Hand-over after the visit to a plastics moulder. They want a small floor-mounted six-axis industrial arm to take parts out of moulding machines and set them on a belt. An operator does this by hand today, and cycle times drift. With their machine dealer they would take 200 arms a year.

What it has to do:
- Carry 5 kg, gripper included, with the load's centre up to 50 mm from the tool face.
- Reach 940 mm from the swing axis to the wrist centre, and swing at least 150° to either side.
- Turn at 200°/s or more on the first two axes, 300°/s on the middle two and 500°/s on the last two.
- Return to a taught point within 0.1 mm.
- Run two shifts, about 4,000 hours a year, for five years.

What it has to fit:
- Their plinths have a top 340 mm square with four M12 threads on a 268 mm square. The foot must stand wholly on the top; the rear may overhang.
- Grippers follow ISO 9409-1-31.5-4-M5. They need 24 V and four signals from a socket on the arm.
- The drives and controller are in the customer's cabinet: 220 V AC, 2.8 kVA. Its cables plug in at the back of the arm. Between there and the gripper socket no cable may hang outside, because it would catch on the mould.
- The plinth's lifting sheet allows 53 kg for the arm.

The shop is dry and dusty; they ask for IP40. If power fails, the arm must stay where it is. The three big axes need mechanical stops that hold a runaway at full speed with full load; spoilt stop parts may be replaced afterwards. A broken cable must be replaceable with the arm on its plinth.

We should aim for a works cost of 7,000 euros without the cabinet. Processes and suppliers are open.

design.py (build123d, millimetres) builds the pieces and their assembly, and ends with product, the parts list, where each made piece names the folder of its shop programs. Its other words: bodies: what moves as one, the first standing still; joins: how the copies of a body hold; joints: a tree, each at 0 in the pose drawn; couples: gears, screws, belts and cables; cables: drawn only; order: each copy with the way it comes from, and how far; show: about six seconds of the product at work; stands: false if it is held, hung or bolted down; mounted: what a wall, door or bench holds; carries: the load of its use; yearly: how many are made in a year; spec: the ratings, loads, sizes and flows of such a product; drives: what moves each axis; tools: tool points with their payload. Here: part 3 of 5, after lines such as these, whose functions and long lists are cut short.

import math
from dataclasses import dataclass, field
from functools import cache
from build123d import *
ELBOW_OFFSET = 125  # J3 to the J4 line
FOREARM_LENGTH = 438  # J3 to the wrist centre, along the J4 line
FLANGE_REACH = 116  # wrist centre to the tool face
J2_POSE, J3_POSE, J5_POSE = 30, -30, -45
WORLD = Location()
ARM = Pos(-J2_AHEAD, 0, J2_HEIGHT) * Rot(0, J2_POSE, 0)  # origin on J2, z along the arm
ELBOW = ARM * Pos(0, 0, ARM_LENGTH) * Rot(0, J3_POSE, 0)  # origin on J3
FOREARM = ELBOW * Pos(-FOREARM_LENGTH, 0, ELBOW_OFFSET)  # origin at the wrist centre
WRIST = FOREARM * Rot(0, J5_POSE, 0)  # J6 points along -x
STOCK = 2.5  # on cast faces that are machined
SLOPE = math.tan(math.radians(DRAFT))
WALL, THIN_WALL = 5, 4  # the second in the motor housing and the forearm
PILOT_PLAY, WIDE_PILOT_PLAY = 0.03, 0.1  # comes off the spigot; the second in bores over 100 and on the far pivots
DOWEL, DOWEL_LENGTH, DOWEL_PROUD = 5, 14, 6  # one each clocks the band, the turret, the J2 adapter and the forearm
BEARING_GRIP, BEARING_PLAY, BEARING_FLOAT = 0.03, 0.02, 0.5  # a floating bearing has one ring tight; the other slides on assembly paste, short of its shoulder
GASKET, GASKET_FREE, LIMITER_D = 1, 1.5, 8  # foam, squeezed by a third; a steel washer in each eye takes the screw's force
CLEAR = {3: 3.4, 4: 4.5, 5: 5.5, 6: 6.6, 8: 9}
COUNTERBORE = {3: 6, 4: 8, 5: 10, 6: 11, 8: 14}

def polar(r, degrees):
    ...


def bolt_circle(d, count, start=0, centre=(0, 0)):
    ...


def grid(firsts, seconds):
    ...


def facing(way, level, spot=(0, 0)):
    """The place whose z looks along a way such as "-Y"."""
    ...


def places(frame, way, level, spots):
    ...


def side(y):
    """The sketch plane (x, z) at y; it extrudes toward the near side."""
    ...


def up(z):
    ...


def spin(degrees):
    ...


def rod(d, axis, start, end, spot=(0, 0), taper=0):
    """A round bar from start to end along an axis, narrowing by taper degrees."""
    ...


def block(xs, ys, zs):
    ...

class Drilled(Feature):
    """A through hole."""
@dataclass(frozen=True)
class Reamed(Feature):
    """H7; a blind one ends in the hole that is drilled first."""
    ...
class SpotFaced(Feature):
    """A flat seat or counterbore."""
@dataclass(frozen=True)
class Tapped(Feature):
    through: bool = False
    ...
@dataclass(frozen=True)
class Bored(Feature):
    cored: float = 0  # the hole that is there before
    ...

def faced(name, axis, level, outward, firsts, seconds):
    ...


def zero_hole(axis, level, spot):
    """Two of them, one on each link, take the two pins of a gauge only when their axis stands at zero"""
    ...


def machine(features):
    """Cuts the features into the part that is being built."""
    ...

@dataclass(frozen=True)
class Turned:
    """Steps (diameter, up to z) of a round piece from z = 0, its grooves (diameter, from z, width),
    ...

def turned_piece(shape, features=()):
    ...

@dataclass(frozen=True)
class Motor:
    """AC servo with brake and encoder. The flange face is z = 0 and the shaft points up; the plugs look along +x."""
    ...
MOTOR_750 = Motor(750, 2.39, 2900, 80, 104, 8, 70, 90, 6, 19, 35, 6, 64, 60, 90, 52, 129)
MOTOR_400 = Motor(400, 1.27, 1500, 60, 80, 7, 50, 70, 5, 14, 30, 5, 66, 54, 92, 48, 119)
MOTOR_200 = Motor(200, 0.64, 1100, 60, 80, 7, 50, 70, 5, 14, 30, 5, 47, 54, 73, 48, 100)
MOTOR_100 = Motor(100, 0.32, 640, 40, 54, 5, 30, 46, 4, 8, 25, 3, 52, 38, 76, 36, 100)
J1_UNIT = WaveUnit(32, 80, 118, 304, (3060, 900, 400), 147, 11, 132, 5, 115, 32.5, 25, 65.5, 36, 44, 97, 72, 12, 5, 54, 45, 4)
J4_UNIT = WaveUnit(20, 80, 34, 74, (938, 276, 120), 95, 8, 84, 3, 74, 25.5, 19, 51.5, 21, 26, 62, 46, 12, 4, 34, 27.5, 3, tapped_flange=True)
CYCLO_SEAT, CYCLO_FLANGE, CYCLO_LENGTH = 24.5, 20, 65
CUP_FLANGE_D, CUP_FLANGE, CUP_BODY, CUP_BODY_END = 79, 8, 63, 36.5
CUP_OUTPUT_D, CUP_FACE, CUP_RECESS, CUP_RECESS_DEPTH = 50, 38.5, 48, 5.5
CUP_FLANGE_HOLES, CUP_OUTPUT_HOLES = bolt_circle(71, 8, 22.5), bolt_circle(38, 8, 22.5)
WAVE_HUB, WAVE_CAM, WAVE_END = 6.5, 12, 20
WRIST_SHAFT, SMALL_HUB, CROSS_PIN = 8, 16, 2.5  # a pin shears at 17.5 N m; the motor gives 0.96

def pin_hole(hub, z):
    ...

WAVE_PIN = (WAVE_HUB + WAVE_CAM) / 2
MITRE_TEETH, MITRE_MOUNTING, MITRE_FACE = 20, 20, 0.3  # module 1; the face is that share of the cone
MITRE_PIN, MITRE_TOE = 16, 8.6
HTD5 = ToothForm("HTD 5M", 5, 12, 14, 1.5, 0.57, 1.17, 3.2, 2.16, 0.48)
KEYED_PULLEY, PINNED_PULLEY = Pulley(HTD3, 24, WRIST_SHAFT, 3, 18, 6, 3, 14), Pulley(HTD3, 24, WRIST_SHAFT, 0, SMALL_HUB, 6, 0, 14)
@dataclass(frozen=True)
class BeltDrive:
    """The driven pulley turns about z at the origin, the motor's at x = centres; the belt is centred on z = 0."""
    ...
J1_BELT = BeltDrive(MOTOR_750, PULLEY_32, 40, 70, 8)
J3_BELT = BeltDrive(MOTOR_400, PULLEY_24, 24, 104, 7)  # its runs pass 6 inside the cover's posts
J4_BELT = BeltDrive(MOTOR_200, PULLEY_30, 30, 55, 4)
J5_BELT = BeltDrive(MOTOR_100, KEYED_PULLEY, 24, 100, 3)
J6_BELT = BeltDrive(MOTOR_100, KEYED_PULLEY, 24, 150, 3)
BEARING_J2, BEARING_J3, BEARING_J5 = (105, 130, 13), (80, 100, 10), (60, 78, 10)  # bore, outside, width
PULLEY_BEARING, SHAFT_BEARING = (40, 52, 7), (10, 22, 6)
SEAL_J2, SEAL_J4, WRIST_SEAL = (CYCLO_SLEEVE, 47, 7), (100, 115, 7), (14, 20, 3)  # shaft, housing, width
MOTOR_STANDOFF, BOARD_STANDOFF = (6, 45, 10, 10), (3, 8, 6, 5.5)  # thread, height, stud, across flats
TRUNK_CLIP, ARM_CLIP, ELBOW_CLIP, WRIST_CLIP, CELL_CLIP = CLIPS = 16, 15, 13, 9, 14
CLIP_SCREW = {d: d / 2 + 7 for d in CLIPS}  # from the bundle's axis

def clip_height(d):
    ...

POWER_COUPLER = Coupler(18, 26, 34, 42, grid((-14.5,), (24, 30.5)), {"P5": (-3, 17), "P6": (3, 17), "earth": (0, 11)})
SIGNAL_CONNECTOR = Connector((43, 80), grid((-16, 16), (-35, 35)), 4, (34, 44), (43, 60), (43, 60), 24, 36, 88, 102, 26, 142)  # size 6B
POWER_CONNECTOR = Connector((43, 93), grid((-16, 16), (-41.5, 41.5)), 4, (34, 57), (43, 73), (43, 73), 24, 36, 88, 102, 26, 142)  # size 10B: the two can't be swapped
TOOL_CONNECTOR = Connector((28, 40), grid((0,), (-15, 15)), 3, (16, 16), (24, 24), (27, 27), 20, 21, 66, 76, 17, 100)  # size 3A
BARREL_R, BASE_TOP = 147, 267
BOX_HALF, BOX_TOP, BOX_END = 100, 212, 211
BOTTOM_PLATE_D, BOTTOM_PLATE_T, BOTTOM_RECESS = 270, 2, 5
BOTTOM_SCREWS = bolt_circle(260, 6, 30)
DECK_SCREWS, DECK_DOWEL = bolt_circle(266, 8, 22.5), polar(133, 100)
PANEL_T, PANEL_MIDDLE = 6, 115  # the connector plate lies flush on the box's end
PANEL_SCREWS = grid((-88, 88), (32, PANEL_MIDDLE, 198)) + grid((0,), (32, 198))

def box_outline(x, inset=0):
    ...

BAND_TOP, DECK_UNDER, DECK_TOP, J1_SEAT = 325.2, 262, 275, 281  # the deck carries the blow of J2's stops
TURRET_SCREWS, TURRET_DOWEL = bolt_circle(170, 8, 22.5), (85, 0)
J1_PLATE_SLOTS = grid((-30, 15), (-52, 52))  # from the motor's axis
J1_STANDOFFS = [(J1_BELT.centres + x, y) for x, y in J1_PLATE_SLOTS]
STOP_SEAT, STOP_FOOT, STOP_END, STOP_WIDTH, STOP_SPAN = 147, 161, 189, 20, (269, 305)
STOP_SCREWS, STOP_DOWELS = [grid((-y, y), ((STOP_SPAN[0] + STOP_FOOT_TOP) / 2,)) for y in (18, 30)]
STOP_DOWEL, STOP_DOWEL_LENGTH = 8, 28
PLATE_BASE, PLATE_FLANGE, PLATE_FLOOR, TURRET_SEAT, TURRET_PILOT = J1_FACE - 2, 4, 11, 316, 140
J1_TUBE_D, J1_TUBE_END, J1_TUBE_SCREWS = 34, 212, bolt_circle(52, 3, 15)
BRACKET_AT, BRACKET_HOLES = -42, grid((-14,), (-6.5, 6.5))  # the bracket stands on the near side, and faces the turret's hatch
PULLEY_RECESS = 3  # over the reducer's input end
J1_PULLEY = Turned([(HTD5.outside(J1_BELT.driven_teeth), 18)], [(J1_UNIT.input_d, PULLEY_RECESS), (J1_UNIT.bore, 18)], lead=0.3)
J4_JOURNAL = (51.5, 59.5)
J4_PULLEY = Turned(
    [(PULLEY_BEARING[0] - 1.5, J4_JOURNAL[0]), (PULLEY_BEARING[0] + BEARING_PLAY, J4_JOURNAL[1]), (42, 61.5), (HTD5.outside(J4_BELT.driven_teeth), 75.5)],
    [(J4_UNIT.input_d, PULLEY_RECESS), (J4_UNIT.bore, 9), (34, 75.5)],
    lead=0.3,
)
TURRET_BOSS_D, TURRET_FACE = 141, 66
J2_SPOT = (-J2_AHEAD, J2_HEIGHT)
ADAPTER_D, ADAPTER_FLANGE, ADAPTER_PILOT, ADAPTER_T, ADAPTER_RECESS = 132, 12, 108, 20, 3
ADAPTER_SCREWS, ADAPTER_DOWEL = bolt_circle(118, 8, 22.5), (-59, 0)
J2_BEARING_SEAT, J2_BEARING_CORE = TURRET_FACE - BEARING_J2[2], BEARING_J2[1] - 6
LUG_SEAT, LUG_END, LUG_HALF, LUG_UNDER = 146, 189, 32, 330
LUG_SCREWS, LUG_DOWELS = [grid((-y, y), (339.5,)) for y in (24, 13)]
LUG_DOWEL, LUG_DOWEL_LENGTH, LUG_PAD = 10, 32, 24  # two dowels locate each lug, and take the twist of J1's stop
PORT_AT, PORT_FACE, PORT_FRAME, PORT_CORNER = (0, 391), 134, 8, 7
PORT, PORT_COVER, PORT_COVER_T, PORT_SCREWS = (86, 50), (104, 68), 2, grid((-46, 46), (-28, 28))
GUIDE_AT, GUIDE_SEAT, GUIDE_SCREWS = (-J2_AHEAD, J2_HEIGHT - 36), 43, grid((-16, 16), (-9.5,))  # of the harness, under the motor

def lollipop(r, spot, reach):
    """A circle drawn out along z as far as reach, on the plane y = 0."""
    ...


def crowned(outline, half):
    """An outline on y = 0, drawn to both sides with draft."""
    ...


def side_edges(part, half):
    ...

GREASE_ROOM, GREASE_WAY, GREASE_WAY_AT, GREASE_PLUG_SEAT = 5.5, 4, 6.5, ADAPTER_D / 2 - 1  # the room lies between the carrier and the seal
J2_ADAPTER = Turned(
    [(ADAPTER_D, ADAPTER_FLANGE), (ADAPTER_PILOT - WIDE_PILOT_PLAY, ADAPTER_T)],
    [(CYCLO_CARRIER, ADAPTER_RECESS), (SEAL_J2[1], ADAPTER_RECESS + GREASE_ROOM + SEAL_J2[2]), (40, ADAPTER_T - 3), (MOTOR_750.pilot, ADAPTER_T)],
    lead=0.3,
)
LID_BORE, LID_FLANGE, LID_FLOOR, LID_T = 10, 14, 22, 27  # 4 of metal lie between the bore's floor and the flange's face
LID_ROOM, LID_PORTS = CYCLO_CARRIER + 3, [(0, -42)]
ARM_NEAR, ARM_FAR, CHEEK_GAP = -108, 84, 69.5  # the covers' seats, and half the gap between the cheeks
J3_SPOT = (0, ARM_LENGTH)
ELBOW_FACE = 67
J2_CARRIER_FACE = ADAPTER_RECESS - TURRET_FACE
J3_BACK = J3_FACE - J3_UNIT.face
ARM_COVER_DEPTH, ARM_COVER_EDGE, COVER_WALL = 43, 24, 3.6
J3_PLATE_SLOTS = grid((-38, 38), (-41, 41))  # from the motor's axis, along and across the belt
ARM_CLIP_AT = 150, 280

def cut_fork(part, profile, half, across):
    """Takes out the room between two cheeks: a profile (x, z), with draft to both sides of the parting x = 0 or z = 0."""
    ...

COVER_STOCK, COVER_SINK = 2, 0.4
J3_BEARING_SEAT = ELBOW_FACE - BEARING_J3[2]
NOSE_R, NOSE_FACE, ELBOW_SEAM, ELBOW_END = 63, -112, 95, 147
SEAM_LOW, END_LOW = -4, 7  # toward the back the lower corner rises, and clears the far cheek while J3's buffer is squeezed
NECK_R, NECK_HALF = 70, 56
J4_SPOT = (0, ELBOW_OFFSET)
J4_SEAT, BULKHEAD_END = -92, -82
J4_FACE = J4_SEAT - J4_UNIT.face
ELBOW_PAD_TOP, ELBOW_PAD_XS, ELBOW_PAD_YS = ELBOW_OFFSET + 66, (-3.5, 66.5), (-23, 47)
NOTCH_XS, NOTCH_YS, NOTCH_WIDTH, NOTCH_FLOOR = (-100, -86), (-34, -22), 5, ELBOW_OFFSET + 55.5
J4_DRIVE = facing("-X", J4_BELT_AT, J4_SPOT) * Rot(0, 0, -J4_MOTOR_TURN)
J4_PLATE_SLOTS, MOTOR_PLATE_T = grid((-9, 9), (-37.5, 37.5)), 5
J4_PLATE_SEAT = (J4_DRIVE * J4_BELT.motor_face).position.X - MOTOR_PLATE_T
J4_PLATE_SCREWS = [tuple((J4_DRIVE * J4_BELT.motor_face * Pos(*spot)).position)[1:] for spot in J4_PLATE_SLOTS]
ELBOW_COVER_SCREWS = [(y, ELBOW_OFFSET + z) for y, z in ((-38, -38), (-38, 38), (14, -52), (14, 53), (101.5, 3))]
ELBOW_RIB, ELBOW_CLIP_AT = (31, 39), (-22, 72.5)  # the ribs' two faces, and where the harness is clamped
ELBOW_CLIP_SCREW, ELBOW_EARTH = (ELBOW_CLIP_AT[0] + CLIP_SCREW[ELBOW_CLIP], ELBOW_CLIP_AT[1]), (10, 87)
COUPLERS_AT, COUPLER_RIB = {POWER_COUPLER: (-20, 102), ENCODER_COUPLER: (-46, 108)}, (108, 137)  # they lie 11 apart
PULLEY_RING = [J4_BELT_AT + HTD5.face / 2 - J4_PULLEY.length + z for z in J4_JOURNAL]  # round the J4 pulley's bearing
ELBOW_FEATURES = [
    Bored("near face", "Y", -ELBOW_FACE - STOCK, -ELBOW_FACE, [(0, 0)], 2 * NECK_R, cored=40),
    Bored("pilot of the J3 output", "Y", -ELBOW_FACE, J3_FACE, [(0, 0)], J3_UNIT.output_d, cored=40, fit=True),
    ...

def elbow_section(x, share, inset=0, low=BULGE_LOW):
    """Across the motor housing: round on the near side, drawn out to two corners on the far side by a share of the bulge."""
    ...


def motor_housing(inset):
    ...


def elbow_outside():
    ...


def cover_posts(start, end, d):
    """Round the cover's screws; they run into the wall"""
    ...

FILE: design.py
@cache
def elbow_room():
    with BuildPart() as room:
        add(motor_housing(THIN_WALL))
        add([block((NOSE_FACE - 5, BULKHEAD_END - 1), (-99, 99), (0, 250)), rod(J4_UNIT.flange_d - 4, "X", J4_SEAT, BULKHEAD_END + 2, J4_SPOT)], mode=Mode.SUBTRACT)
        add([rod(SEAL_J4[0] - 2, "X", NOSE_FACE - STOCK, J4_SEAT - STOCK, J4_SPOT), rod(J4_UNIT.body - 5, "X", J4_SEAT - STOCK, BULKHEAD_END + 2, J4_SPOT)])
        add(crowned(lollipop(NECK_R - WALL - 0.5, (0, 0), ELBOW_OFFSET - 14), NECK_HALF - WALL))
        add([rod(112, "Y", 0, -NECK_HALF), rod(40, "Y", 0, -ELBOW_FACE - STOCK), rod(95, "Y", 0, ELBOW_FACE + STOCK)])
        add(block(ELBOW_RIB, (-NECK_HALF, ELBOW_EARTH[0] + 6), (ELBOW_CLIP_AT[1] - 6, ELBOW_CLIP_AT[1] + 6)), mode=Mode.SUBTRACT)
        add(block(ELBOW_RIB, (ELBOW_EARTH[0] - 6, ELBOW_EARTH[0] + 6), (ELBOW_CLIP_AT[1], ELBOW_EARTH[1] + 6)), mode=Mode.SUBTRACT)
        add(block(ELBOW_RIB, (-NOSE_R, COUPLERS_AT[POWER_COUPLER][0] + 8), COUPLER_RIB), mode=Mode.SUBTRACT)
        with BuildSketch(Plane(facing("+X", PULLEY_RING[0], J4_SPOT))):  # its ribs pass between the keys of the J4 flange screws
            with PolarLocations(45, 3, 75, 180):
                Rectangle(40, WALL)
            Circle(PULLEY_BEARING[1] / 2 + WALL)
            Circle(PULLEY_BEARING[1] / 2 - STOCK, mode=Mode.SUBTRACT)
        extrude(amount=PULLEY_RING[1] - PULLEY_RING[0], mode=Mode.SUBTRACT)
        for y, z in J4_PLATE_SCREWS:  # bosses of the motor plate
            wall = z + math.copysign(22, z - ELBOW_OFFSET)
            add([rod(11, "X", J4_PLATE_SEAT - 14, J4_PLATE_SEAT + 1.5, (y, z)), block((J4_PLATE_SEAT - 14, J4_PLATE_SEAT - 1), (y - 4, y + 4), (z, wall))], mode=Mode.SUBTRACT)
        add([rod(11, "Z", ELBOW_OFFSET + 51, ELBOW_OFFSET + NOSE_R, spot) for spot in grid(ELBOW_PAD_XS, ELBOW_PAD_YS)], mode=Mode.SUBTRACT)
        with BuildSketch(Plane.XY.offset(NOTCH_FLOOR - THIN_WALL)):  # a pad keeps the wall whole round the rear notch
            with Locations((NOTCH_XS[1], sum(NOTCH_YS) / 2)):
                SlotCenterToCenter(NOTCH_YS[1] - NOTCH_YS[0], NOTCH_WIDTH + 2 * THIN_WALL, rotation=90)
        extrude(amount=ELBOW_OFFSET + NOSE_R - NOTCH_FLOOR + THIN_WALL, mode=Mode.SUBTRACT)
        add(cover_posts(ELBOW_SEAM - 16, ELBOW_SEAM + STOCK, 11), mode=Mode.SUBTRACT)
    return room.part


def make_elbow_housing():
    with BuildPart() as housing:
        add(elbow_outside())
        add(elbow_room(), mode=Mode.SUBTRACT)
        machine(ELBOW_FEATURES)
    return housing.part


ELBOW_COVER_RIM, ELBOW_COVER_EDGE, ELBOW_COVER_HEADS = ELBOW_SEAM + GASKET, 15, ELBOW_SEAM + 32
TOOL_SOCKET_AT = (0, ELBOW_OFFSET - 8)
TOOL_SOCKET_SCREWS = [(TOOL_SOCKET_AT[0] + y, TOOL_SOCKET_AT[1] + z) for y, z in TOOL_CONNECTOR.holes]
ELBOW_COVER_FEATURES = [
    faced("rim", "X", ELBOW_COVER_RIM, -1, (-66, 111), (ELBOW_OFFSET - 66, ELBOW_OFFSET + 66)),
    Drilled("screw holes", "X", ELBOW_COVER_RIM, ELBOW_COVER_HEADS, ELBOW_COVER_SCREWS, CLEAR[4]),
    SpotFaced("heads", "X", ELBOW_END, ELBOW_COVER_HEADS, ELBOW_COVER_SCREWS, COUNTERBORE[4]),
    Drilled("hole for the tool socket", "X", ELBOW_END, ELBOW_END - 7, [TOOL_SOCKET_AT], 22),
    Tapped("tool socket screws", "X", ELBOW_END, ELBOW_END - 7, TOOL_SOCKET_SCREWS, TOOL_CONNECTOR.screw, through=True),
]

def elbow_cover_dome(inset):
    start = ELBOW_COVER_RIM - COVER_STOCK
    length = ELBOW_END - inset - start
    with BuildPart() as dome:
        add(Solid.make_loft([elbow_section(start, 1, inset, SEAM_LOW), elbow_section(start + length, 1, inset + length * SLOPE, END_LOW)], ruled=True))
        fillet(dome.faces().sort_by(Axis.X)[-1].edges(), ELBOW_COVER_EDGE - inset)
    return dome.part


@cache
def elbow_cover_room():
    with BuildPart() as room:
        add(elbow_cover_dome(COVER_WALL))
        add(cover_posts(ELBOW_COVER_RIM - COVER_STOCK, ELBOW_END, 12), mode=Mode.SUBTRACT)
        add([rod(9, "X", ELBOW_END, ELBOW_END - 7, spot) for spot in TOOL_SOCKET_SCREWS], mode=Mode.SUBTRACT)
    return room.part


def make_elbow_cover():
    with BuildPart() as cover:
        add(elbow_cover_dome(0))
        add(elbow_cover_room(), mode=Mode.SUBTRACT)
        machine(ELBOW_COVER_FEATURES)
    return cover.part


def gasket(outer, inner, screws):
    """A flat ring between two outlines, with an eye at each screw; it is drawn unsqueezed."""
    with BuildSketch() as opening:
        add(inner)
        with Locations(*screws):
            Circle(6, mode=Mode.SUBTRACT)
    with BuildPart() as ring:
        with BuildSketch():
            add(outer)
            add(opening.sketch, mode=Mode.SUBTRACT)
            with Locations(*screws):
                Circle(LIMITER_D / 2 - 0.1, mode=Mode.SUBTRACT)
        extrude(amount=GASKET_FREE, dir=(0, 0, 1))
    return ring.part


def make_elbow_gasket():
    outer, inner = [Plane.YZ.to_local_coords(Face(elbow_section(0, 1, inset, SEAM_LOW))) for inset in (0, THIN_WALL)]
    return gasket(outer, inner, ELBOW_COVER_SCREWS)


# ================================================================ forearm
FORK_R, FOREARM_BACK, WAIST = 55, 231, 46  # the ends' radius, the rear end's centre, the top's least height
FOREARM_NEAR, FOREARM_FAR, FORK_GAP, FORK_ROOT = -64, 70, 45, 63
NECK_END, NECK_BLEND = 315, 6
NECK_PILOT, NECK_SCREWS, NECK_DOWEL = 90, bolt_circle(110, 8, 22.5), (-55, 0)
WRIST_HALF, J5_FACE = 43, 22
J5_BACK = J5_FACE + CUP_FACE
J5_SEAT = J5_BACK - CUP_FLANGE
J5_BEARING_SEAT = -47.5  # the bearing's inner side
FOREARM_COVER_SCREWS = {-1: grid((0, FOREARM_BACK), (-49, 49)), 1: [(0, -49), (0, 49), (FOREARM_BACK - 24, -49), (FOREARM_BACK, 49)]}  # one far screw is out of step, so that the covers can't be swapped
FOREARM_RIB, WRIST_CLIP_AT = (-4, 4), 248  # its two faces, and where the wrist's leads are clamped to it
FOREARM_EARTH = (WRIST_CLIP_AT, -34)
WRIST_PLATE_T, WRIST_PLATE_SLOTS = 4, grid((-14, 14), (-30, 30))
J5_MOTOR_FACE, J6_MOTOR_FACE = 66, -54
J5_PLATE_SCREWS, J6_PLATE_SCREWS = [[(drive.centres + x, z) for x, z in WRIST_PLATE_SLOTS] for drive in (J5_BELT, J6_BELT)]
FORK_BREAK = FORK_GAP - 0.5

FOREARM_FEATURES = [
    faced("seat of the near cover", "Y", FOREARM_NEAR, -1, (-58, FOREARM_BACK + 58), (-58, 60)),
    Bored("bearing seat", "Y", J5_BEARING_SEAT - BEARING_J5[2], J5_BEARING_SEAT + BEARING_FLOAT, [(0, 0)], BEARING_J5[1] + BEARING_PLAY, cored=73, fit=True),
    SpotFaced("seats of the J6 motor plate", "Y", J6_MOTOR_FACE - 1.5, J6_MOTOR_FACE, J6_PLATE_SCREWS, 14),
    Tapped("J6 motor plate screws", "Y", J6_MOTOR_FACE, J6_MOTOR_FACE + 10, J6_PLATE_SCREWS, 4),
    Tapped("near cover screws", "Y", FOREARM_NEAR, FOREARM_NEAR + 10, FOREARM_COVER_SCREWS[-1], 4),
    faced("seat of the far cover", "Y", FOREARM_FAR, 1, (-58, FOREARM_BACK + 58), (-58, 60)),
    Bored("J5 reducer seat", "Y", J5_SEAT + STOCK, J5_SEAT, [(0, 0)], CUP_FLANGE_D + 5, cored=CUP_BODY - 5),
    Bored("J5 reducer pilot", "Y", J5_SEAT, FORK_BREAK, [(0, 0)], CUP_BODY, cored=CUP_BODY - 5, fit=True, in_line=True),
    Tapped("J5 flange screws", "Y", J5_SEAT, FORK_BREAK, CUP_FLANGE_HOLES, 3, through=True),
    SpotFaced("seats of the J5 motor plate", "Y", J5_MOTOR_FACE + 1.5, J5_MOTOR_FACE, J5_PLATE_SCREWS, 14),
    Tapped("J5 motor plate screws", "Y", J5_MOTOR_FACE, J5_MOTOR_FACE - 10, J5_PLATE_SCREWS, 4),
    Tapped("far cover screws", "Y", FOREARM_FAR, FOREARM_FAR - 10, FOREARM_COVER_SCREWS[1], 4),
    faced("seat of the J4 ring", "X", NECK_END, 1, (-66, 66), (-66, 66)),
    Bored("pilot of the J4 ring", "X", NECK_END, NECK_END - 6, [(0, 0)], NECK_PILOT, cored=NECK_PILOT - 5, fit=True),
    Tapped("neck screws", "X", NECK_END, NECK_END - 12, NECK_SCREWS, 4),
    Reamed("dowel of the J4 ring", "X", NECK_END, NECK_END - DOWEL_PROUD - 1, [NECK_DOWEL], DOWEL, blind=True),
    Tapped("harness clip", "Y", FOREARM_RIB[1], FOREARM_RIB[0], [(WRIST_CLIP_AT, -CLIP_SCREW[WRIST_CLIP])], 5, through=True, jig=True),
    Tapped("earth", "Y", FOREARM_RIB[1], FOREARM_RIB[0], [FOREARM_EARTH], 4, through=True, jig=True),
    zero_hole("Y", NOSE_R, (NECK_END - 7, 0)),
    zero_hole("Z", -FORK_R, (18, -55)),
]


def forearm_outline(plane, inset=0):
    """Round at both ends, straight below, and waisted on top by an arc that touches both ends."""
    hollow = ((FOREARM_BACK / 2) ** 2 + WAIST**2 - FORK_R**2) / (2 * (FORK_R - WAIST))
    lean, r = math.degrees(math.asin(FOREARM_BACK / 2 / (hollow + FORK_R))), FORK_R - inset
    front = polar(r, 90 - lean)
    back = (FOREARM_BACK - front[0], front[1])
    with BuildSketch(plane) as outline:
        with BuildLine():
            ThreePointArc(front, (-r, 0), (0, -r))
            Line((0, -r), (FOREARM_BACK, -r))
            ThreePointArc((FOREARM_BACK, -r), (FOREARM_BACK + r, 0), back)
            ThreePointArc(back, (FOREARM_BACK / 2, WAIST - inset), front)
        make_face()
    return outline.sketch


@cache
def forearm_outside():
    fork = [(104, 70), (FORK_ROOT + 0.6, 29), (FORK_ROOT, 0), (FORK_ROOT + 0.6, -29), (104, -70), (-70, -70), (-70, 70)]
    with BuildPart() as skin:
        body = extrude(forearm_outline(side(FOREARM_FAR + STOCK)), amount=FOREARM_FAR - FOREARM_NEAR + 2 * STOCK, mode=Mode.PRIVATE)
        add(cut_fork(body, fork, FORK_GAP, "Z"))
        with BuildSketch() as neck:
            Polygon((205, 0), (NECK_END + STOCK, 0), (NECK_END + STOCK, NOSE_R), (262, NOSE_R), (205, 44), align=None)
            fillet(neck.vertices().sort_by_distance((262, NOSE_R, 0))[0], 70)
        revolve(axis=Axis.X)
        fillet(skin.edges(Select.NEW), NECK_BLEND)
    return skin.part


@cache
def forearm_room():
    near, far, floor = FOREARM_NEAR - STOCK, FOREARM_FAR + STOCK, FORK_GAP + 6
    with BuildPart() as room:
        extrude(forearm_outline(side(far), THIN_WALL), amount=far - near)
        with BuildSketch(side(floor)):  # the cheeks' inner walls and the fork's root
            Polygon((-70, -70), (111, -70), (FORK_ROOT + 5.5, -27), (FORK_ROOT + 5.5, 27), (111, 70), (-70, 70), align=None)
        extrude(amount=2 * floor, mode=Mode.SUBTRACT)
        with BuildSketch():
            Polygon((225, 0), (NECK_END + STOCK, 0), (NECK_END + STOCK, NECK_PILOT / 2 - 2.5), (301, NECK_PILOT / 2 - 2.5), (295, NOSE_R - 5.5), (270, NOSE_R - 5.5), (225, 44), align=None)
        revolve(axis=Axis.X)
        add([rod(BEARING_J5[1] + 10, "Y", 1 - floor, J5_BEARING_SEAT - BEARING_J5[2]), rod(CUP_FLANGE_D + 2, "Y", floor - 1, J5_SEAT + STOCK)], mode=Mode.SUBTRACT)
        for s, seam, level, spots in ((-1, near, J6_MOTOR_FACE, J6_PLATE_SCREWS), (1, far, J5_MOTOR_FACE, J5_PLATE_SCREWS)):
            add([rod(10.5, "Y", seam - s * 17, seam, spot) for spot in FOREARM_COVER_SCREWS[s]], mode=Mode.SUBTRACT)
            for x, z in spots:  # bosses of the motor plates
                add([rod(10, "Y", level - s * 15, level + s * 1.5, (x, z)), block((x - 3, x + 3), (level - s * 15, level - s), (z, math.copysign(FORK_R, z)))], mode=Mode.SUBTRACT)
        add(block((WRIST_CLIP_AT - 7, WRIST_CLIP_AT + 7), FOREARM_RIB, (-NOSE_R, 5)), mode=Mode.SUBTRACT)
        add(block((12, 24), (-61, 1 - floor), (-FORK_R, 12 - FORK_R)), mode=Mode.SUBTRACT)  # behind the zero hole
        add([rod(73, "Y", -FORK_GAP, near), rod(CUP_BODY - 5, "Y", FORK_GAP, far)])
    return room.part


def make_forearm():
    with BuildPart() as forearm:
        add(forearm_outside())
        add(forearm_room(), mode=Mode.SUBTRACT)
        machine(FOREARM_FEATURES)
    return forearm.part


# The covers' rim is y = 0; the near one (s = -1) and the far one (s = 1) differ in hand and depth.
FOREARM_COVER_DEPTH, FOREARM_COVER_WALL = {-1: 22, 1: 28}, 3.5
BEVEL_DEPTH, BEVEL_WIDTH, FOREARM_COVER_HEADS = 14, 11, 11
# J4 rolls the far cover past the upper arm's web. Its rear and its screws' heads keep inside the cone that is free until J3 is 81 degrees down
SWING_D, SWING_TAPER = 135, 90 - 81  # about the J4 line; the first abreast of J3


def forearm_cover_features(s):
    return [
        faced("rim", "Y", 0, -s, (-58, FOREARM_BACK + 58), (-58, 58)),
        SpotFaced("heads", "Y", s * FOREARM_COVER_DEPTH[s], s * FOREARM_COVER_HEADS, FOREARM_COVER_SCREWS[s], COUNTERBORE[4]),
        Drilled("screw holes", "Y", s * FOREARM_COVER_HEADS, 0, FOREARM_COVER_SCREWS[s], CLEAR[4]),
    ]


def forearm_cover_dome(s, wall):
    depth = FOREARM_COVER_DEPTH[s]
    knee = depth - BEVEL_DEPTH - 0.35 * wall
    rows = [(-COVER_STOCK, wall), (knee, wall + (knee + COVER_STOCK) * SLOPE), (depth - wall, BEVEL_WIDTH + 0.5 * wall)]
    with BuildPart() as dome:
        loft([forearm_outline(side(s * y), inset) for y, inset in rows], ruled=True)
        fillet([e for y, _ in rows[1:] for e in side_edges(dome.part, y)], 3)
        if s == 1:
            cone = rod(SWING_D - 2 * wall, "X", FOREARM_LENGTH, -2 * FORK_R, taper=-SWING_TAPER)
            add(Pos(0, -FOREARM_FAR - GASKET, 0) * Rot(180, 0, 0) * cone, mode=Mode.INTERSECT)
            fillet(dome.faces().filter_by(GeomType.CONE).sort_by(SortBy.AREA)[-1].edges(), 3)
    return dome.part


@cache
def forearm_cover_room(s):
    with BuildPart() as room:
        add(forearm_cover_dome(s, FOREARM_COVER_WALL))
        add([rod(14.5, "Y", s * FOREARM_COVER_DEPTH[s], -s * COVER_STOCK, spot, taper=2) for spot in FOREARM_COVER_SCREWS[s]], mode=Mode.SUBTRACT)
    return room.part


def forearm_cover(s):
    with BuildPart() as cover:
        add(forearm_cover_dome(s, 0))
        add(forearm_cover_room(s), mode=Mode.SUBTRACT)
        machine(forearm_cover_features(s))
    return cover.part


def make_near_forearm_cover():
    return forearm_cover(-1)


def make_far_forearm_cover():
    return forearm_cover(1)


def forearm_gasket(s):
    return gasket(forearm_outline(Plane.XY), forearm_outline(Plane.XY, THIN_WALL), FOREARM_COVER_SCREWS[s])


def make_near_forearm_gasket():
    return forearm_gasket(-1)


def make_far_forearm_gasket():
    return forearm_gasket(1)


# Dark ring: it joins the forearm to the J4 output, and the lip seal runs on its hub.
RING_START, RING_FLOOR, RING_T, RING_END = NECK_END - 4, 9, 10, 26
RING_FACE = FOREARM_LENGTH + J4_FACE - RING_START
RING_HEADS = 4 + RING_T - 4.4
J4_TUBE_D, J4_TUBE_SCREWS = 19, bolt_circle(32, 4, 22.5)
J4_RING = Turned(
    [(NECK_PILOT - PILOT_PLAY, 4), (2 * NOSE_R, 4 + RING_T), (SEAL_J4[0], RING_END)],
    [(70, RING_FLOOR), (J4_TUBE_D + 0.1, RING_FACE - 1.5), (J4_UNIT.shaft + 1, RING_FACE), (J4_UNIT.output_d, RING_FACE + 1.5), (J4_UNIT.body + 2, 21), (SEAL_J4[0] - 9, RING_END)],
    lead=0.3,
    ramps=[(RING_END, SEAL_J4[0] - 4, -4)],
)
J4_RING_FEATURES = [
    SpotFaced("heads", "Z", 4 + RING_T, RING_HEADS, NECK_SCREWS, COUNTERBORE[4]),
    Drilled("neck screws", "Z", 4 + RING_T, 4, NECK_SCREWS, CLEAR[4]),
    Reamed("dowel hole", "Z", 4 + RING_T, 4, [NECK_DOWEL], DOWEL),
    Drilled("reducer screws", "Z", RING_FACE, RING_FLOOR, J4_UNIT.output_threads.spots, CLEAR[4]),
    Tapped("tube screws", "Z", RING_FACE, RING_FLOOR, J4_TUBE_SCREWS, 3, through=True),
]
J4_TUBE = Turned([(38.4, 3), (J4_TUBE_D, 138)], [(15.5, 138)], lead=0.5)
J4_TUBE_FEATURES = [Drilled("screw holes", "Z", 0, 3, J4_TUBE_SCREWS, CLEAR[3])]


def make_j4_ring():
    return turned_piece(J4_RING, J4_RING_FEATURES)


def make_j4_tube():
    return turned_piece(J4_TUBE, J4_TUBE_FEATURES)


# ================================================================ wrist
BARREL_D, SNOUT_D, SNOUT_END, SHIM_T = 86, 67, 51, 5
GEAR_ROOM, GEAR_ROOM_END, SNOUT_BORE = 46, 17, 28
HOLLOW_D, HOLLOW_SPAN = 75, (-25, 13)  # cored out round the gears; it holds their grease
WRIST_GREASE_PORT = Tapped("grease port", "Z", -BARREL_D / 2, -HOLLOW_D / 2 + 1, [(0, -6)], 6, through=True, jig=True)
TRUNNION_SCREWS, SNOUT_SCREWS = bolt_circle(53, 6), bolt_circle(58, 4, 45)
J6_BACK = FLANGE_REACH - 13.5 - CUP_FACE

WRIST_FEATURES = [
    faced("near end", "Y", -WRIST_HALF, -1, (-46, 46), (-46, 46)),
    Bored("gear room", "Y", -WRIST_HALF, GEAR_ROOM_END, [(0, 0)], GEAR_ROOM, cored=GEAR_ROOM - 6, fit=True),
    Tapped("trunnion screws", "Y", -WRIST_HALF, 12 - WRIST_HALF, TRUNNION_SCREWS, 3),
    faced("far end", "Y", WRIST_HALF, 1, (-46, 46), (-46, 46)),
    Bored("room for the J5 reducer", "Y", WRIST_HALF, J5_FACE + 1.5, [(0, 0)], CUP_BODY + 2, cored=CUP_BODY - 6),
    Bored("pilot of the J5 output", "Y", J5_FACE + 1.5, J5_FACE, [(0, 0)], CUP_OUTPUT_D, fit=True),
    Drilled("J5 output screws", "Y", J5_FACE, GEAR_ROOM_END, CUP_OUTPUT_HOLES, CLEAR[4]),
    faced("snout", "X", -SNOUT_END, -1, (-36, 36), (-36, 36)),
    Bored("pilot of the J6 cap", "X", -SNOUT_END, -17, [(0, 0)], SNOUT_BORE, cored=SNOUT_BORE - 6, fit=True),
    Tapped("J6 cap screws", "X", -SNOUT_END, 10 - SNOUT_END, SNOUT_SCREWS, 4),
    WRIST_GREASE_PORT,
    zero_hole("Z", -BARREL_D / 2, (0, -36)),
]


@cache
def wrist_outside():
    with BuildPart() as skin:
        add(rod(BARREL_D, "Y", -WRIST_HALF - STOCK, WRIST_HALF + STOCK))
        add(rod(SNOUT_D, "X", 0, -SNOUT_END - STOCK))
        fillet([e for e in skin.edges() if e.geom_type not in (GeomType.LINE, GeomType.CIRCLE)], 6)
    return skin.part


@cache
def wrist_room():
    with BuildPart() as room:
        add(rod(HOLLOW_D, "Y", *HOLLOW_SPAN))
        fillet(room.edges().filter_by(GeomType.CIRCLE), 4)
        add(rod(SNOUT_BORE + 10, "X", -GEAR_ROOM / 2 + 4, -SNOUT_END), mode=Mode.SUBTRACT)  # round the J6 cap's pilot
        add([rod(GEAR_ROOM - 6, "Y", -WRIST_HALF - STOCK, GEAR_ROOM_END - STOCK), rod(SNOUT_BORE - 6, "X", 0, -SNOUT_END - STOCK)])
        add(rod(CUP_BODY - 6, "Y", WRIST_HALF + STOCK, J5_FACE + 1.5 + STOCK))
    return room.part


def make_wrist_body():
    with BuildPart() as body:
        add(wrist_outside())
        add(wrist_room(), mode=Mode.SUBTRACT)
        machine(WRIST_FEATURES)
    return body.part


# Three holders, each with a shaft on two 6900 bearings
# The inner rings are pressed against the shaft's collar; the outer rings slide, and the gears' thrust seats the first on its shoulder.
# J5's belt pulls with 84 N, which is 155 N on the outer bearing: L10 is 44 000 h at a mean 2000 rpm.
GEAR_BEARING, CAP_SPIGOT = 22, 5  # from the wrist centre to the bearing behind each mitre gear
END_FLOAT, SEAL_SHOULDER = 0.1, 8
CAP_O_RING, TRUNNION_O_RING, SNOUT_O_RING = (45, 1.5), (43, 1.5), (25, 1.5)
CAP_GROOVE, TRUNNION_GROOVE, SNOUT_GROOVE = CAP_SPIGOT / 2, 17, 23  # their middles along the holders


def bearing_bores(length):
    _, outside, width = SHAFT_BEARING
    return [(outside + BEARING_PLAY, width), (WRIST_SEAL[1] - 2, SEAL_SHOULDER), (WRIST_SEAL[1], length - width - END_FLOAT), (outside + BEARING_PLAY, length)]


def ring_groove(bore, middle):
    return bore - 1.6 * CAP_O_RING[1], middle - 1, 2


J5_CAP_T, J5_CAP_LENGTH, J6_CAP_LENGTH = 5, 18.5, J6_BACK + CAP_SPIGOT - GEAR_BEARING
J6_CAP_SEAT, J6_CAP_FACE = SNOUT_END + SHIM_T - GEAR_BEARING, J6_BACK - GEAR_BEARING
TRUNNION_SEAT, TRUNNION_LIP = WRIST_HALF - GEAR_BEARING, BEARING_J5[2] - J5_BEARING_SEAT - GEAR_BEARING
J5_CAP = Turned(
    [(CUP_RECESS - PILOT_PLAY, CAP_SPIGOT), (CUP_FLANGE_D, CAP_SPIGOT + J5_CAP_T), (30, J5_CAP_LENGTH)],
    bearing_bores(J5_CAP_LENGTH),
    [ring_groove(CUP_RECESS, CAP_GROOVE)],
    lead=0.3,
)
J6_CAP = Turned(
    [(SNOUT_BORE - PILOT_PLAY, J6_CAP_SEAT), (CUP_FLANGE_D, J6_CAP_FACE), (CUP_RECESS - PILOT_PLAY, J6_CAP_LENGTH)],
    bearing_bores(J6_CAP_LENGTH),
    [ring_groove(SNOUT_BORE, SNOUT_GROOVE), ring_groove(CUP_RECESS, J6_CAP_FACE + CAP_GROOVE)],
    lead=0.3,
)
TRUNNION = Turned(
    [(28, 13), (GEAR_ROOM - WIDE_PILOT_PLAY, TRUNNION_SEAT), (BEARING_J5[0] + 0.02, TRUNNION_LIP), (65, TRUNNION_LIP + 2)],
    bearing_bores(TRUNNION_LIP + 2),
    [ring_groove(GEAR_ROOM, TRUNNION_GROOVE)],
    lead=0.3,
)
J5_CAP_FEATURES = [Drilled("screw holes", "Z", CAP_SPIGOT + J5_CAP_T, CAP_SPIGOT, CUP_FLANGE_HOLES, CLEAR[3])]
J6_CAP_FEATURES = [
    SpotFaced("heads", "Z", J6_CAP_FACE, J6_CAP_FACE - 4.4, SNOUT_SCREWS, COUNTERBORE[4]),
    Drilled("cap screws", "Z", J6_CAP_FACE, J6_CAP_SEAT, SNOUT_SCREWS, CLEAR[4]),
    Tapped("reducer screws", "Z", J6_CAP_FACE, J6_CAP_SEAT, CUP_FLANGE_HOLES, 3, through=True),
    zero_hole("Y", CUP_FLANGE_D / 2, (0, (J6_CAP_SEAT + J6_CAP_FACE) / 2)),  # the gauge's other pin goes into the tool flange's dowel hole
]
TRUNNION_FEATURES = [Drilled("screw holes", "Z", TRUNNION.length, TRUNNION_SEAT, TRUNNION_SCREWS, CLEAR[3])]


def make_j5_cap():
    return turned_piece(J5_CAP, J5_CAP_FEATURES)


def make_j6_cap():
    return turned_piece(J6_CAP, J6_CAP_FEATURES)


def make_trunnion():
    return turned_piece(TRUNNION, TRUNNION_FEATURES)


@dataclass(frozen=True)
class Seat:
    """A hub butts on a shoulder that stands gap out of the holder, and is pinned at pin from it."""

    gap: float
    length: float
    pin: float


@dataclass(frozen=True)
class Shaft:
    """Its steps are the two hubs' seats, the bearings' journals and between them the collar, on which the seal runs."""

    holder: Turned
    first: Seat
    last: Seat

    @property
    def before(self):
        return self.first.length + self.first.gap

    @property
    def shape(self):
        bore, _, width = SHAFT_BEARING
        collar, end = self.before + width, self.before + self.holder.length
        steps = [(WRIST_SHAFT - BEARING_PLAY, self.first.length), (bore, collar), (WRIST_SEAL[0], end - width), (bore, end + self.last.gap), (WRIST_SHAFT - BEARING_PLAY, end + self.last.gap + self.last.length)]
        return Turned(steps, lead=0.3, ramps=[(collar, bore + 2, 1.8), (end - width, bore + 2, -1.8)])

    @property
    def pins(self):
        """Along the holder."""
        return [-self.first.gap - self.first.pin, self.holder.length + self.last.gap + self.last.pin]

    @property
    def features(self):
        return [pin_hole(WRIST_SHAFT, self.before + z) for z in self.pins]


def pulley_seat(motor_face, drive, holder_end):
    """The pulley's teeth lie next to the bearing, and its hub outward."""
    p = PINNED_PULLEY
    return Seat(abs(motor_face) + drive.hub_gap + drive.pulley.middle + p.middle - p.length - holder_end, p.length, p.length - p.hub_length / 2)


GEAR_SEAT = Seat(GEAR_BEARING - MITRE_MOUNTING, MITRE_MOUNTING - MITRE_TOE - 1, MITRE_MOUNTING - MITRE_PIN)
WAVE_SEAT = Seat(WAVE_HUB - CAP_SPIGOT, WAVE_END - WAVE_HUB, WAVE_PIN - WAVE_HUB)
J5_SHAFT = Shaft(J5_CAP, WAVE_SEAT, pulley_seat(J5_MOTOR_FACE, J5_BELT, J5_BACK - CAP_SPIGOT + J5_CAP.length))
CROSS_SHAFT = Shaft(TRUNNION, GEAR_SEAT, pulley_seat(J6_MOTOR_FACE, J6_BELT, GEAR_BEARING + TRUNNION.length))
J6_SHAFT = Shaft(J6_CAP, GEAR_SEAT, WAVE_SEAT)


def make_j5_shaft():
    return turned_piece(J5_SHAFT.shape, J5_SHAFT.features)


def make_j6_shaft():
    return turned_piece(J6_SHAFT.shape, J6_SHAFT.features)


def make_cross_shaft():
    return turned_piece(CROSS_SHAFT.shape, CROSS_SHAFT.features)


# Machined shoulders put each mitre gear within 0.06 of its place; the shim ring is then faced to set their backlash.
SHIM_RING = Turned([(SNOUT_D, SHIM_T)], [(SNOUT_BORE + 0.1, SHIM_T)], lead=0.3)
SHIM_FEATURES = [Drilled("screw holes", "Z", SHIM_T, 0, SNOUT_SCREWS, CLEAR[4])]


def make_shim_ring():
    return turned_piece(SHIM_RING, SHIM_FEATURES)


# Tool face: ISO 9409-1-31.5-4-M5, with a 40 h8 step, a 20 H7 recess and a 5 H7 dowel hole
TOOL_FLANGE_T, TOOL_STEP, TOOL_RECESS, TOOL_HEADS = 15, 6, 1.5, 4.6  # the step begins in front of the screws' heads
TOOL_FLANGE = Turned([(57, TOOL_FLANGE_T - TOOL_STEP), (40, TOOL_FLANGE_T)], [(CUP_OUTPUT_D, TOOL_RECESS), (20, TOOL_FLANGE_T)], lead=0.3)
TOOL_FLANGE_FEATURES = [
    SpotFaced("heads", "Z", TOOL_FLANGE_T, TOOL_HEADS, CUP_OUTPUT_HOLES, 7.5),
    Drilled("flange screws", "Z", TOOL_FLANGE_T, TOOL_RECESS, CUP_OUTPUT_HOLES, CLEAR[4]),
    Tapped("tool threads", "Z", TOOL_FLANGE_T, TOOL_RECESS, bolt_circle(31.5, 4, 45), 5, through=True),
    Reamed("dowel hole", "Z", TOOL_FLANGE_T, TOOL_RECESS, bolt_circle(31.5, 1, 90), 5),
]


def make_tool_flange():
    return turned_piece(TOOL_FLANGE, TOOL_FLANGE_FEATURES)


BELT_TAKE_UP = 4  # a motor plate slides this far to tighten its belt


@dataclass(frozen=True)
class MotorPlate:
    """It lies on the motor's flange at z = 0, and slides along x."""

    motor: Motor
    size: tuple
    corner: float
    thickness: float
    slots: list
    screw: int

    @property
    def threads(self):
        return Tapped("motor screws", "Z", self.thickness, 0, self.motor.holes, self.motor.screw, through=True)


J1_PLATE = MotorPlate(MOTOR_750, (84, 122), 10, 8, J1_PLATE_SLOTS, 6)
J3_PLATE = MotorPlate(MOTOR_400, (96, 98), 6, MOTOR_PLATE_T, J3_PLATE_SLOTS, 5)
J4_PLATE = MotorPlate(MOTOR_200, (60, 88), 24, MOTOR_PLATE_T, J4_PLATE_SLOTS, 4)
WRIST_PLATE = MotorPlate(MOTOR_100, (46, 73), 5, WRIST_PLATE_T, WRIST_PLATE_SLOTS, 4)


def motor_plate(p):
    with BuildPart() as plate:
        with BuildSketch():
            RectangleRounded(*p.size, p.corner)
            Circle(p.motor.pilot / 2 + 0.1, mode=Mode.SUBTRACT)
            with Locations(*p.slots):
                SlotCenterToCenter(BELT_TAKE_UP, CLEAR[p.screw], mode=Mode.SUBTRACT)
        extrude(amount=p.thickness)
        machine([p.threads])
    return plate.part


def make_j1_motor_plate():
    return motor_plate(J1_PLATE)


def make_j3_motor_plate():
    return motor_plate(J3_PLATE)


def make_j4_motor_plate():
    return motor_plate(J4_PLATE)


def make_wrist_motor_plate():
    return motor_plate(WRIST_PLATE)


BRACKET_T, BRACKET_BEND, BRACKET_FOOT, BRACKET_WIDTH, BRACKET_HEIGHT, BRACKET_CORNER = 3, 3, 21, 26, 84, 3
BRACKET_CLIP_HOLE = (-7, 76)
BRACKET_THREAD = Tapped("clip screw", "X", 0, -BRACKET_T, [BRACKET_CLIP_HOLE], 5, through=True)


def make_harness_bracket():
    """Its foot lies on z = 0 toward -x, and the clip sits on the face x = 0."""
    t = BRACKET_T
    with BuildPart() as bracket:
        with BuildSketch(side(BRACKET_WIDTH / 2)) as section:
            Polygon((-BRACKET_FOOT, 0), (0, 0), (0, BRACKET_HEIGHT), (-t, BRACKET_HEIGHT), (-t, t), (-BRACKET_FOOT, t), align=None)
            fillet(section.vertices().sort_by_distance((-t, t, 0))[0], BRACKET_BEND)
            fillet(section.vertices().sort_by_distance((0, 0, 0))[0], BRACKET_BEND + t)
        extrude(amount=BRACKET_WIDTH)
        fillet(bracket.edges().filter_by(Axis.Z).group_by(Axis.X)[0] + bracket.edges().filter_by(Axis.X).group_by(Axis.Z)[-1], BRACKET_CORNER)
        machine([Drilled("foot screws", "Z", t, 0, BRACKET_HOLES, CLEAR[5]), BRACKET_THREAD])
    return bracket.part


FLOOR_BRACKET_AT = (28, 69)  # beside the J1 motor, where a driver reaches its clip through the rear window
FLOOR_SCREWS = [(FLOOR_BRACKET_AT[0] + x, FLOOR_BRACKET_AT[1] + y) for x, y in BRACKET_HOLES]


def make_bottom_plate():
    with BuildPart() as plate:
        with BuildSketch():
            Circle(BOTTOM_PLATE_D / 2)
            with Locations(*BOTTOM_SCREWS):
                Circle(CLEAR[4] / 2, mode=Mode.SUBTRACT)
            with Locations(*FLOOR_SCREWS):
                Circle(CLEAR[5] / 2, mode=Mode.SUBTRACT)
        extrude(amount=BOTTOM_PLATE_T)
    return plate.part


def make_turret_cover():
    with BuildPart() as cover:
        with BuildSketch():
            RectangleRounded(*PORT_COVER, PORT_CORNER - 1)
            with Locations(*PORT_SCREWS):
                Circle(CLEAR[4] / 2, mode=Mode.SUBTRACT)
        extrude(amount=PORT_COVER_T)
    return cover.part


# The connector plate and what it carries, in (y, z) of the base
SIGNAL_AT, POWER_AT = (-41, 90), (41, 90)
SIGNAL_CUTOUT, POWER_CUTOUT = (35, 48), (35, 60)  # the panel openings of sizes 6B and 10B
SOCKET_SCREWS = [(y + a, z + b) for (y, z), c in ((SIGNAL_AT, SIGNAL_CONNECTOR), (POWER_AT, POWER_CONNECTOR)) for a, b in c.holes]
BOARD_SIZE, BOARD_CORNER, BOARD_T, BOARD_AT, BOARD_HOLES = (68, 58), 2, 1.6, (44, 158), grid((-30, 30), (-25, 25))
BOARD_SCREWS = [(BOARD_AT[0] + a, BOARD_AT[1] + b) for a, b in BOARD_HOLES]
HATCH_AT, HATCH, BATTERY_LID, BATTERY_LID_T = (-32, 162), (62, 52), (82, 58), 5  # the cells come out on the lid, and are changed one at a time
BATTERY_LID_SCREWS = grid((-36, 36), (0,))
CELLS_AT, CELL_CLIP_SHIFT = (-15, 15), 8  # from the lid's middle: up and down, and their clips to either side
CELL_SCREWS = [(math.copysign(CELL_CLIP_SHIFT, z), z - math.copysign(CLIP_SCREW[CELL_CLIP], z)) for z in CELLS_AT]
PANEL_EARTH = (0, 52)
PANEL_FEATURES = [
    Drilled("plate screws", "Z", PANEL_T, 0, PANEL_SCREWS, CLEAR[4]),
    Tapped("socket screws and earth", "Z", PANEL_T, 0, [*SOCKET_SCREWS, PANEL_EARTH], 4, through=True),
    Tapped("board standoffs and lid screws", "Z", PANEL_T, 0, BOARD_SCREWS + [(HATCH_AT[0] + y, HATCH_AT[1] + z) for y, z in BATTERY_LID_SCREWS], 3, through=True),
]
BATTERY_LID_FEATURES = [Drilled("lid screws", "Z", BATTERY_LID_T, 0, BATTERY_LID_SCREWS, CLEAR[3]), Tapped("cell clips", "Z", BATTERY_LID_T, 0, CELL_SCREWS, 5, through=True)]


def make_connector_plate():
    outline = Plane.YZ.to_local_coords(box_outline(0))
    with BuildPart() as plate:
        with BuildSketch() as face:
            add(outline)
            fillet(face.vertices().group_by(Axis.Y)[0], 2)
            for spot, size in ((SIGNAL_AT, SIGNAL_CUTOUT), (POWER_AT, POWER_CUTOUT), (HATCH_AT, HATCH)):
                with Locations(spot):
                    RectangleRounded(*size, 2, mode=Mode.SUBTRACT)
        extrude(amount=PANEL_T)
        machine(PANEL_FEATURES)
    return plate.part


def make_battery_lid():
    with BuildPart() as lid:
        with BuildSketch():
            RectangleRounded(*BATTERY_LID, 4)
        extrude(amount=BATTERY_LID_T)
        machine(BATTERY_LID_FEATURES)
    return lid.part


# The board's keyed plugs, by their middles: the two cells, the six encoders, and the lead to the signal socket
CELL_PLUGS, ENCODER_PLUGS, SIGNAL_PLUG = grid((27,), (-10, 10)), grid((-4,), range(20, -21, -8)), (-26, 0)
PLUG_PITCH = 2.5  # JST XH


def make_battery_board():
    with BuildPart() as board:
        with BuildSketch():
            RectangleRounded(*BOARD_SIZE, BOARD_CORNER)
            with Locations(*BOARD_HOLES):
                Circle(1.6, mode=Mode.SUBTRACT)
        extrude(amount=BOARD_T)
    return board.part


# ================================================================ where everything sits
FLIP = Rot(180, 0, 0)


@dataclass(frozen=True)
class Stage:
    """A belt drive in its place; the motor's plugs are turned by plug_turn from the belt's direction."""

    drive: BeltDrive
    belt: Location
    plug_turn: float = 0

    @property
    def plate(self):
        return self.belt * self.drive.motor_face

    @property
    def motor(self):
        return self.plate * spin(self.plug_turn)

    @property
    def rotor(self):
        return self.plate * spin(self.drive.phases[1])

    @property
    def motor_pulley(self):
        return self.rotor * up(self.drive.hub_gap)

    @property
    def driven(self):
        return self.belt * spin(self.drive.phases[0])

    @property
    def stock_pulley(self):
        return self.driven * up(-self.drive.pulley.middle)

    @property
    def pinned_pulley(self):
        return self.driven * FLIP * up(-PINNED_PULLEY.middle)

def from_teeth(pulley):
    return up(HTD5.face / 2 - pulley.length)


def input_shaft(pulley_place, unit):
    return pulley_place * up(PULLEY_RECESS) * FLIP * up(-unit.input_end)


J1_UNIT_AT, OUTPUT_PLATE_AT, J1_TUBE_AT = up(J1_SEAT), up(PLATE_BASE), up(J1_TUBE_END)
J1_STAGE = Stage(J1_BELT, up(J1_SEAT + J1_UNIT.input_end + PULLEY_RECESS - J1_PULLEY.length + HTD5.face / 2))
J1_PULLEY_AT = J1_STAGE.driven * FLIP * from_teeth(J1_PULLEY)
J1_STANDOFFS_AT = places(WORLD, "-Z", DECK_UNDER, J1_STANDOFFS)

ADAPTER_AT = facing("+Y", -TURRET_FACE, J2_SPOT)
J2_SEAL_AT = ADAPTER_AT * up(J2_ADAPTER.inside[1][1]) * FLIP
J2_MOTOR_AT = ADAPTER_AT * up(ADAPTER_T) * FLIP
CARRIER_AT, CASE_AT = facing("-Y", J2_CARRIER_FACE, J2_SPOT), ARM * facing("-Y", J2_CARRIER_FACE)
LID_AT = CASE_AT * up(CYCLO_SEAT + CYCLO_FLANGE)
NIPPLE_AT, GREASE_PLUG_AT = LID_AT * facing("+Z", LID_T, *LID_PORTS), ADAPTER_AT * facing("+X", GREASE_PLUG_SEAT, (0, GREASE_WAY_AT))
J2_BEARING_AT = ARM * facing("+Y", J2_BEARING_SEAT)

J3_UNIT_AT, J3_OUTPUT_AT = ARM * facing("+Y", J3_BACK, J3_SPOT), ELBOW * facing("+Y", J3_BACK)
J3_BELT_AT = ARM_NEAR - J3_BELT.hub_gap - J3_BELT.pulley.middle
J3_STAGE = Stage(J3_BELT, ARM * facing("-Y", J3_BELT_AT, J3_SPOT) * spin(-90), 180)
J3_INPUT_AT = J3_STAGE.driven * up(J3_BELT_AT - J3_BACK) * FLIP
J3_BEARING_AT = ARM * facing("+Y", J3_BEARING_SEAT, J3_SPOT)
ARM_COVERS_AT = [ARM * Pos(0, ARM_NEAR, 0), ARM * Pos(0, ARM_FAR, 0) * spin(180)]

J4_UNIT_AT = ELBOW * facing("-X", J4_SEAT, J4_SPOT)
J4_STAGE = Stage(J4_BELT, ELBOW * J4_DRIVE, 180)
J4_PULLEY_AT = J4_STAGE.driven * FLIP * from_teeth(J4_PULLEY)
PULLEY_BEARING_AT = J4_PULLEY_AT * up(J4_JOURNAL[1] - PULLEY_BEARING[2])
J4_SEAL_AT = ELBOW * facing("+X", NOSE_FACE + 0.5, J4_SPOT)
RING_AT = FOREARM * facing("+X", RING_START)
J4_TUBE_AT = RING_AT * up(RING_FLOOR - 3)
TOOL_SOCKET_PLACE = ELBOW * facing("+X", ELBOW_END, TOOL_SOCKET_AT)

J5_STAGE = Stage(J5_BELT, FOREARM * facing("+Y", J5_MOTOR_FACE + J5_BELT.hub_gap + KEYED_PULLEY.middle))
J6_STAGE = Stage(J6_BELT, FOREARM * facing("-Y", J6_MOTOR_FACE - J6_BELT.hub_gap - KEYED_PULLEY.middle))
NEAR_COVER_AT, FAR_COVER_AT = FOREARM * Pos(0, FOREARM_NEAR - GASKET, 0), FOREARM * Pos(0, FOREARM_FAR + GASKET, 0)

FOREARM_GASKETS_AT, ELBOW_GASKET_AT = [FOREARM * facing("-Y", y) for y in (FOREARM_NEAR, FOREARM_FAR + GASKET)], ELBOW * facing("+X", ELBOW_SEAM)
UNSQUEEZED = up((GASKET - GASKET_FREE) / 2)
LIMITERS_AT = [at * Pos(*spot) for at, s in zip(FOREARM_GASKETS_AT, (-1, 1)) for spot in FOREARM_COVER_SCREWS[s]] + [ELBOW_GASKET_AT * Pos(*spot) for spot in ELBOW_COVER_SCREWS]

J5_UNIT_AT, J5_OUTPUT_AT = FOREARM * facing("-Y", J5_BACK), WRIST * facing("-Y", J5_BACK)
J5_CAP_AT = FOREARM * facing("+Y", J5_BACK - CAP_SPIGOT)
J5_HOLDER = J5_CAP_AT * spin(J5_BELT.phases[0])
J5_WAVE_AT = J5_HOLDER * up(CAP_SPIGOT) * FLIP
J5_BEARING_AT = FOREARM * facing("-Y", J5_BEARING_SEAT)
TRUNNION_AT = WRIST * facing("-Y", -GEAR_BEARING)
CROSS_GEAR_AT = FOREARM * facing("-Y", 0) * spin(J6_BELT.phases[0])
J6_GEAR_AT = WRIST * facing("-X", 0) * spin(180 / MITRE_TEETH - J5_POSE - J6_BELT.phases[0])  # a gap against a tooth
CROSS_HOLDER, J6_HOLDER = CROSS_GEAR_AT * up(GEAR_BEARING), J6_GEAR_AT * up(GEAR_BEARING)
J6_WAVE_AT = J6_GEAR_AT * up(J6_BACK)
SHIM_AT, J6_CAP_AT, J6_UNIT_AT, TOOL_FLANGE_AT = [WRIST * facing("-X", -x) for x in (SNOUT_END, GEAR_BEARING, J6_BACK, FLANGE_REACH - TOOL_FLANGE_T)]
HOLDERS = [(J5_HOLDER, J5_SHAFT), (CROSS_HOLDER, CROSS_SHAFT), (J6_HOLDER, J6_SHAFT)]
SMALL_BEARINGS_AT = [at * up(z) for at, shaft in HOLDERS for z in (0, shaft.holder.length - SHAFT_BEARING[2])]
CROSS_PINS_AT = [at * facing("+X", -SMALL_HUB / 2, (0, z)) for at, shaft in HOLDERS for z in shaft.pins]
WRIST_SEALS_AT = [at * up(SEAL_SHOULDER + WRIST_SEAL[2]) * FLIP for at in (J5_CAP_AT, TRUNNION_AT)]  # between grease and belt

DOWELS_AT = [
    Pos(*DECK_DOWEL, BASE_TOP + DOWEL_PROUD) * FLIP,
    Pos(*TURRET_DOWEL, TURRET_SEAT + DOWEL_PROUD) * FLIP,
    ADAPTER_AT * Pos(*ADAPTER_DOWEL, ADAPTER_FLANGE - DOWEL_PROUD),
    FOREARM * facing("+X", NECK_END - DOWEL_PROUD, NECK_DOWEL),
]

PANEL_AT = facing("+X", BOX_END)
SIGNAL_PLACE, POWER_PLACE, BATTERY_LID_AT = places(WORLD, "+X", BOX_END + PANEL_T, [SIGNAL_AT, POWER_AT, HATCH_AT])
BOARD_PLACE = facing("-X", BOX_END - BOARD_STANDOFF[1], BOARD_AT) * spin(180)
CELL_CLIPS_AT = [BATTERY_LID_AT * facing("-Z", 0, (y, z)) * spin(math.copysign(90, z)) for (y, _), z in zip(CELL_SCREWS, CELLS_AT)]
CELL_PLACES = places(BATTERY_LID_AT * up(-clip_height(CELL_CLIP)), "+X", 0, grid(CELLS_AT, (0,)))
BRACKETS_AT = [Pos(*FLOOR_BRACKET_AT, BOTTOM_RECESS), spin(90) * Pos(BRACKET_AT, 0, PLATE_BASE + PLATE_FLOOR)]
TRUNK_CLIPS_AT = [at * facing("+X", 0, BRACKET_CLIP_HOLE) * spin(turn) * Pos(-CLIP_SCREW[TRUNK_CLIP], 0) for at, turn in zip(BRACKETS_AT, (90, 180))]
CLIP_NUTS_AT = places(BRACKETS_AT[0], "+Z", BRACKET_T, BRACKET_HOLES)
PORT_COVER_AT = facing("+Y", PORT_FACE, PORT_AT)
LUG_DOWELS_AT = [at for way, s in (("-X", -1), ("+X", 1)) for at in places(WORLD, way, s * (LUG_SEAT - LUG_DOWEL_LENGTH / 2), LUG_DOWELS)]
STOP_DOWELS_AT = places(WORLD, "+X", STOP_SEAT - STOP_DOWEL_LENGTH / 2, STOP_DOWELS)
ARM_CLIP_PLACE, UPPER_CLIP_PLACE = places(ARM, "+Y", ARM_FAR, grid((0,), ARM_CLIP_AT))
ELBOW_CLIPS_AT = [UPPER_CLIP_PLACE, ELBOW * facing("+X", ELBOW_RIB[1], ELBOW_CLIP_AT)]
WRIST_CLIP_PLACE = FOREARM * facing("+Y", FOREARM_RIB[1], (WRIST_CLIP_AT, 0)) * spin(90)
COUPLER_PLACES = {c: ELBOW * facing("+X", ELBOW_RIB[1], at) for c, at in COUPLERS_AT.items()}
GUIDE_PLACE = facing("+Y", GUIDE_SEAT, GUIDE_AT)
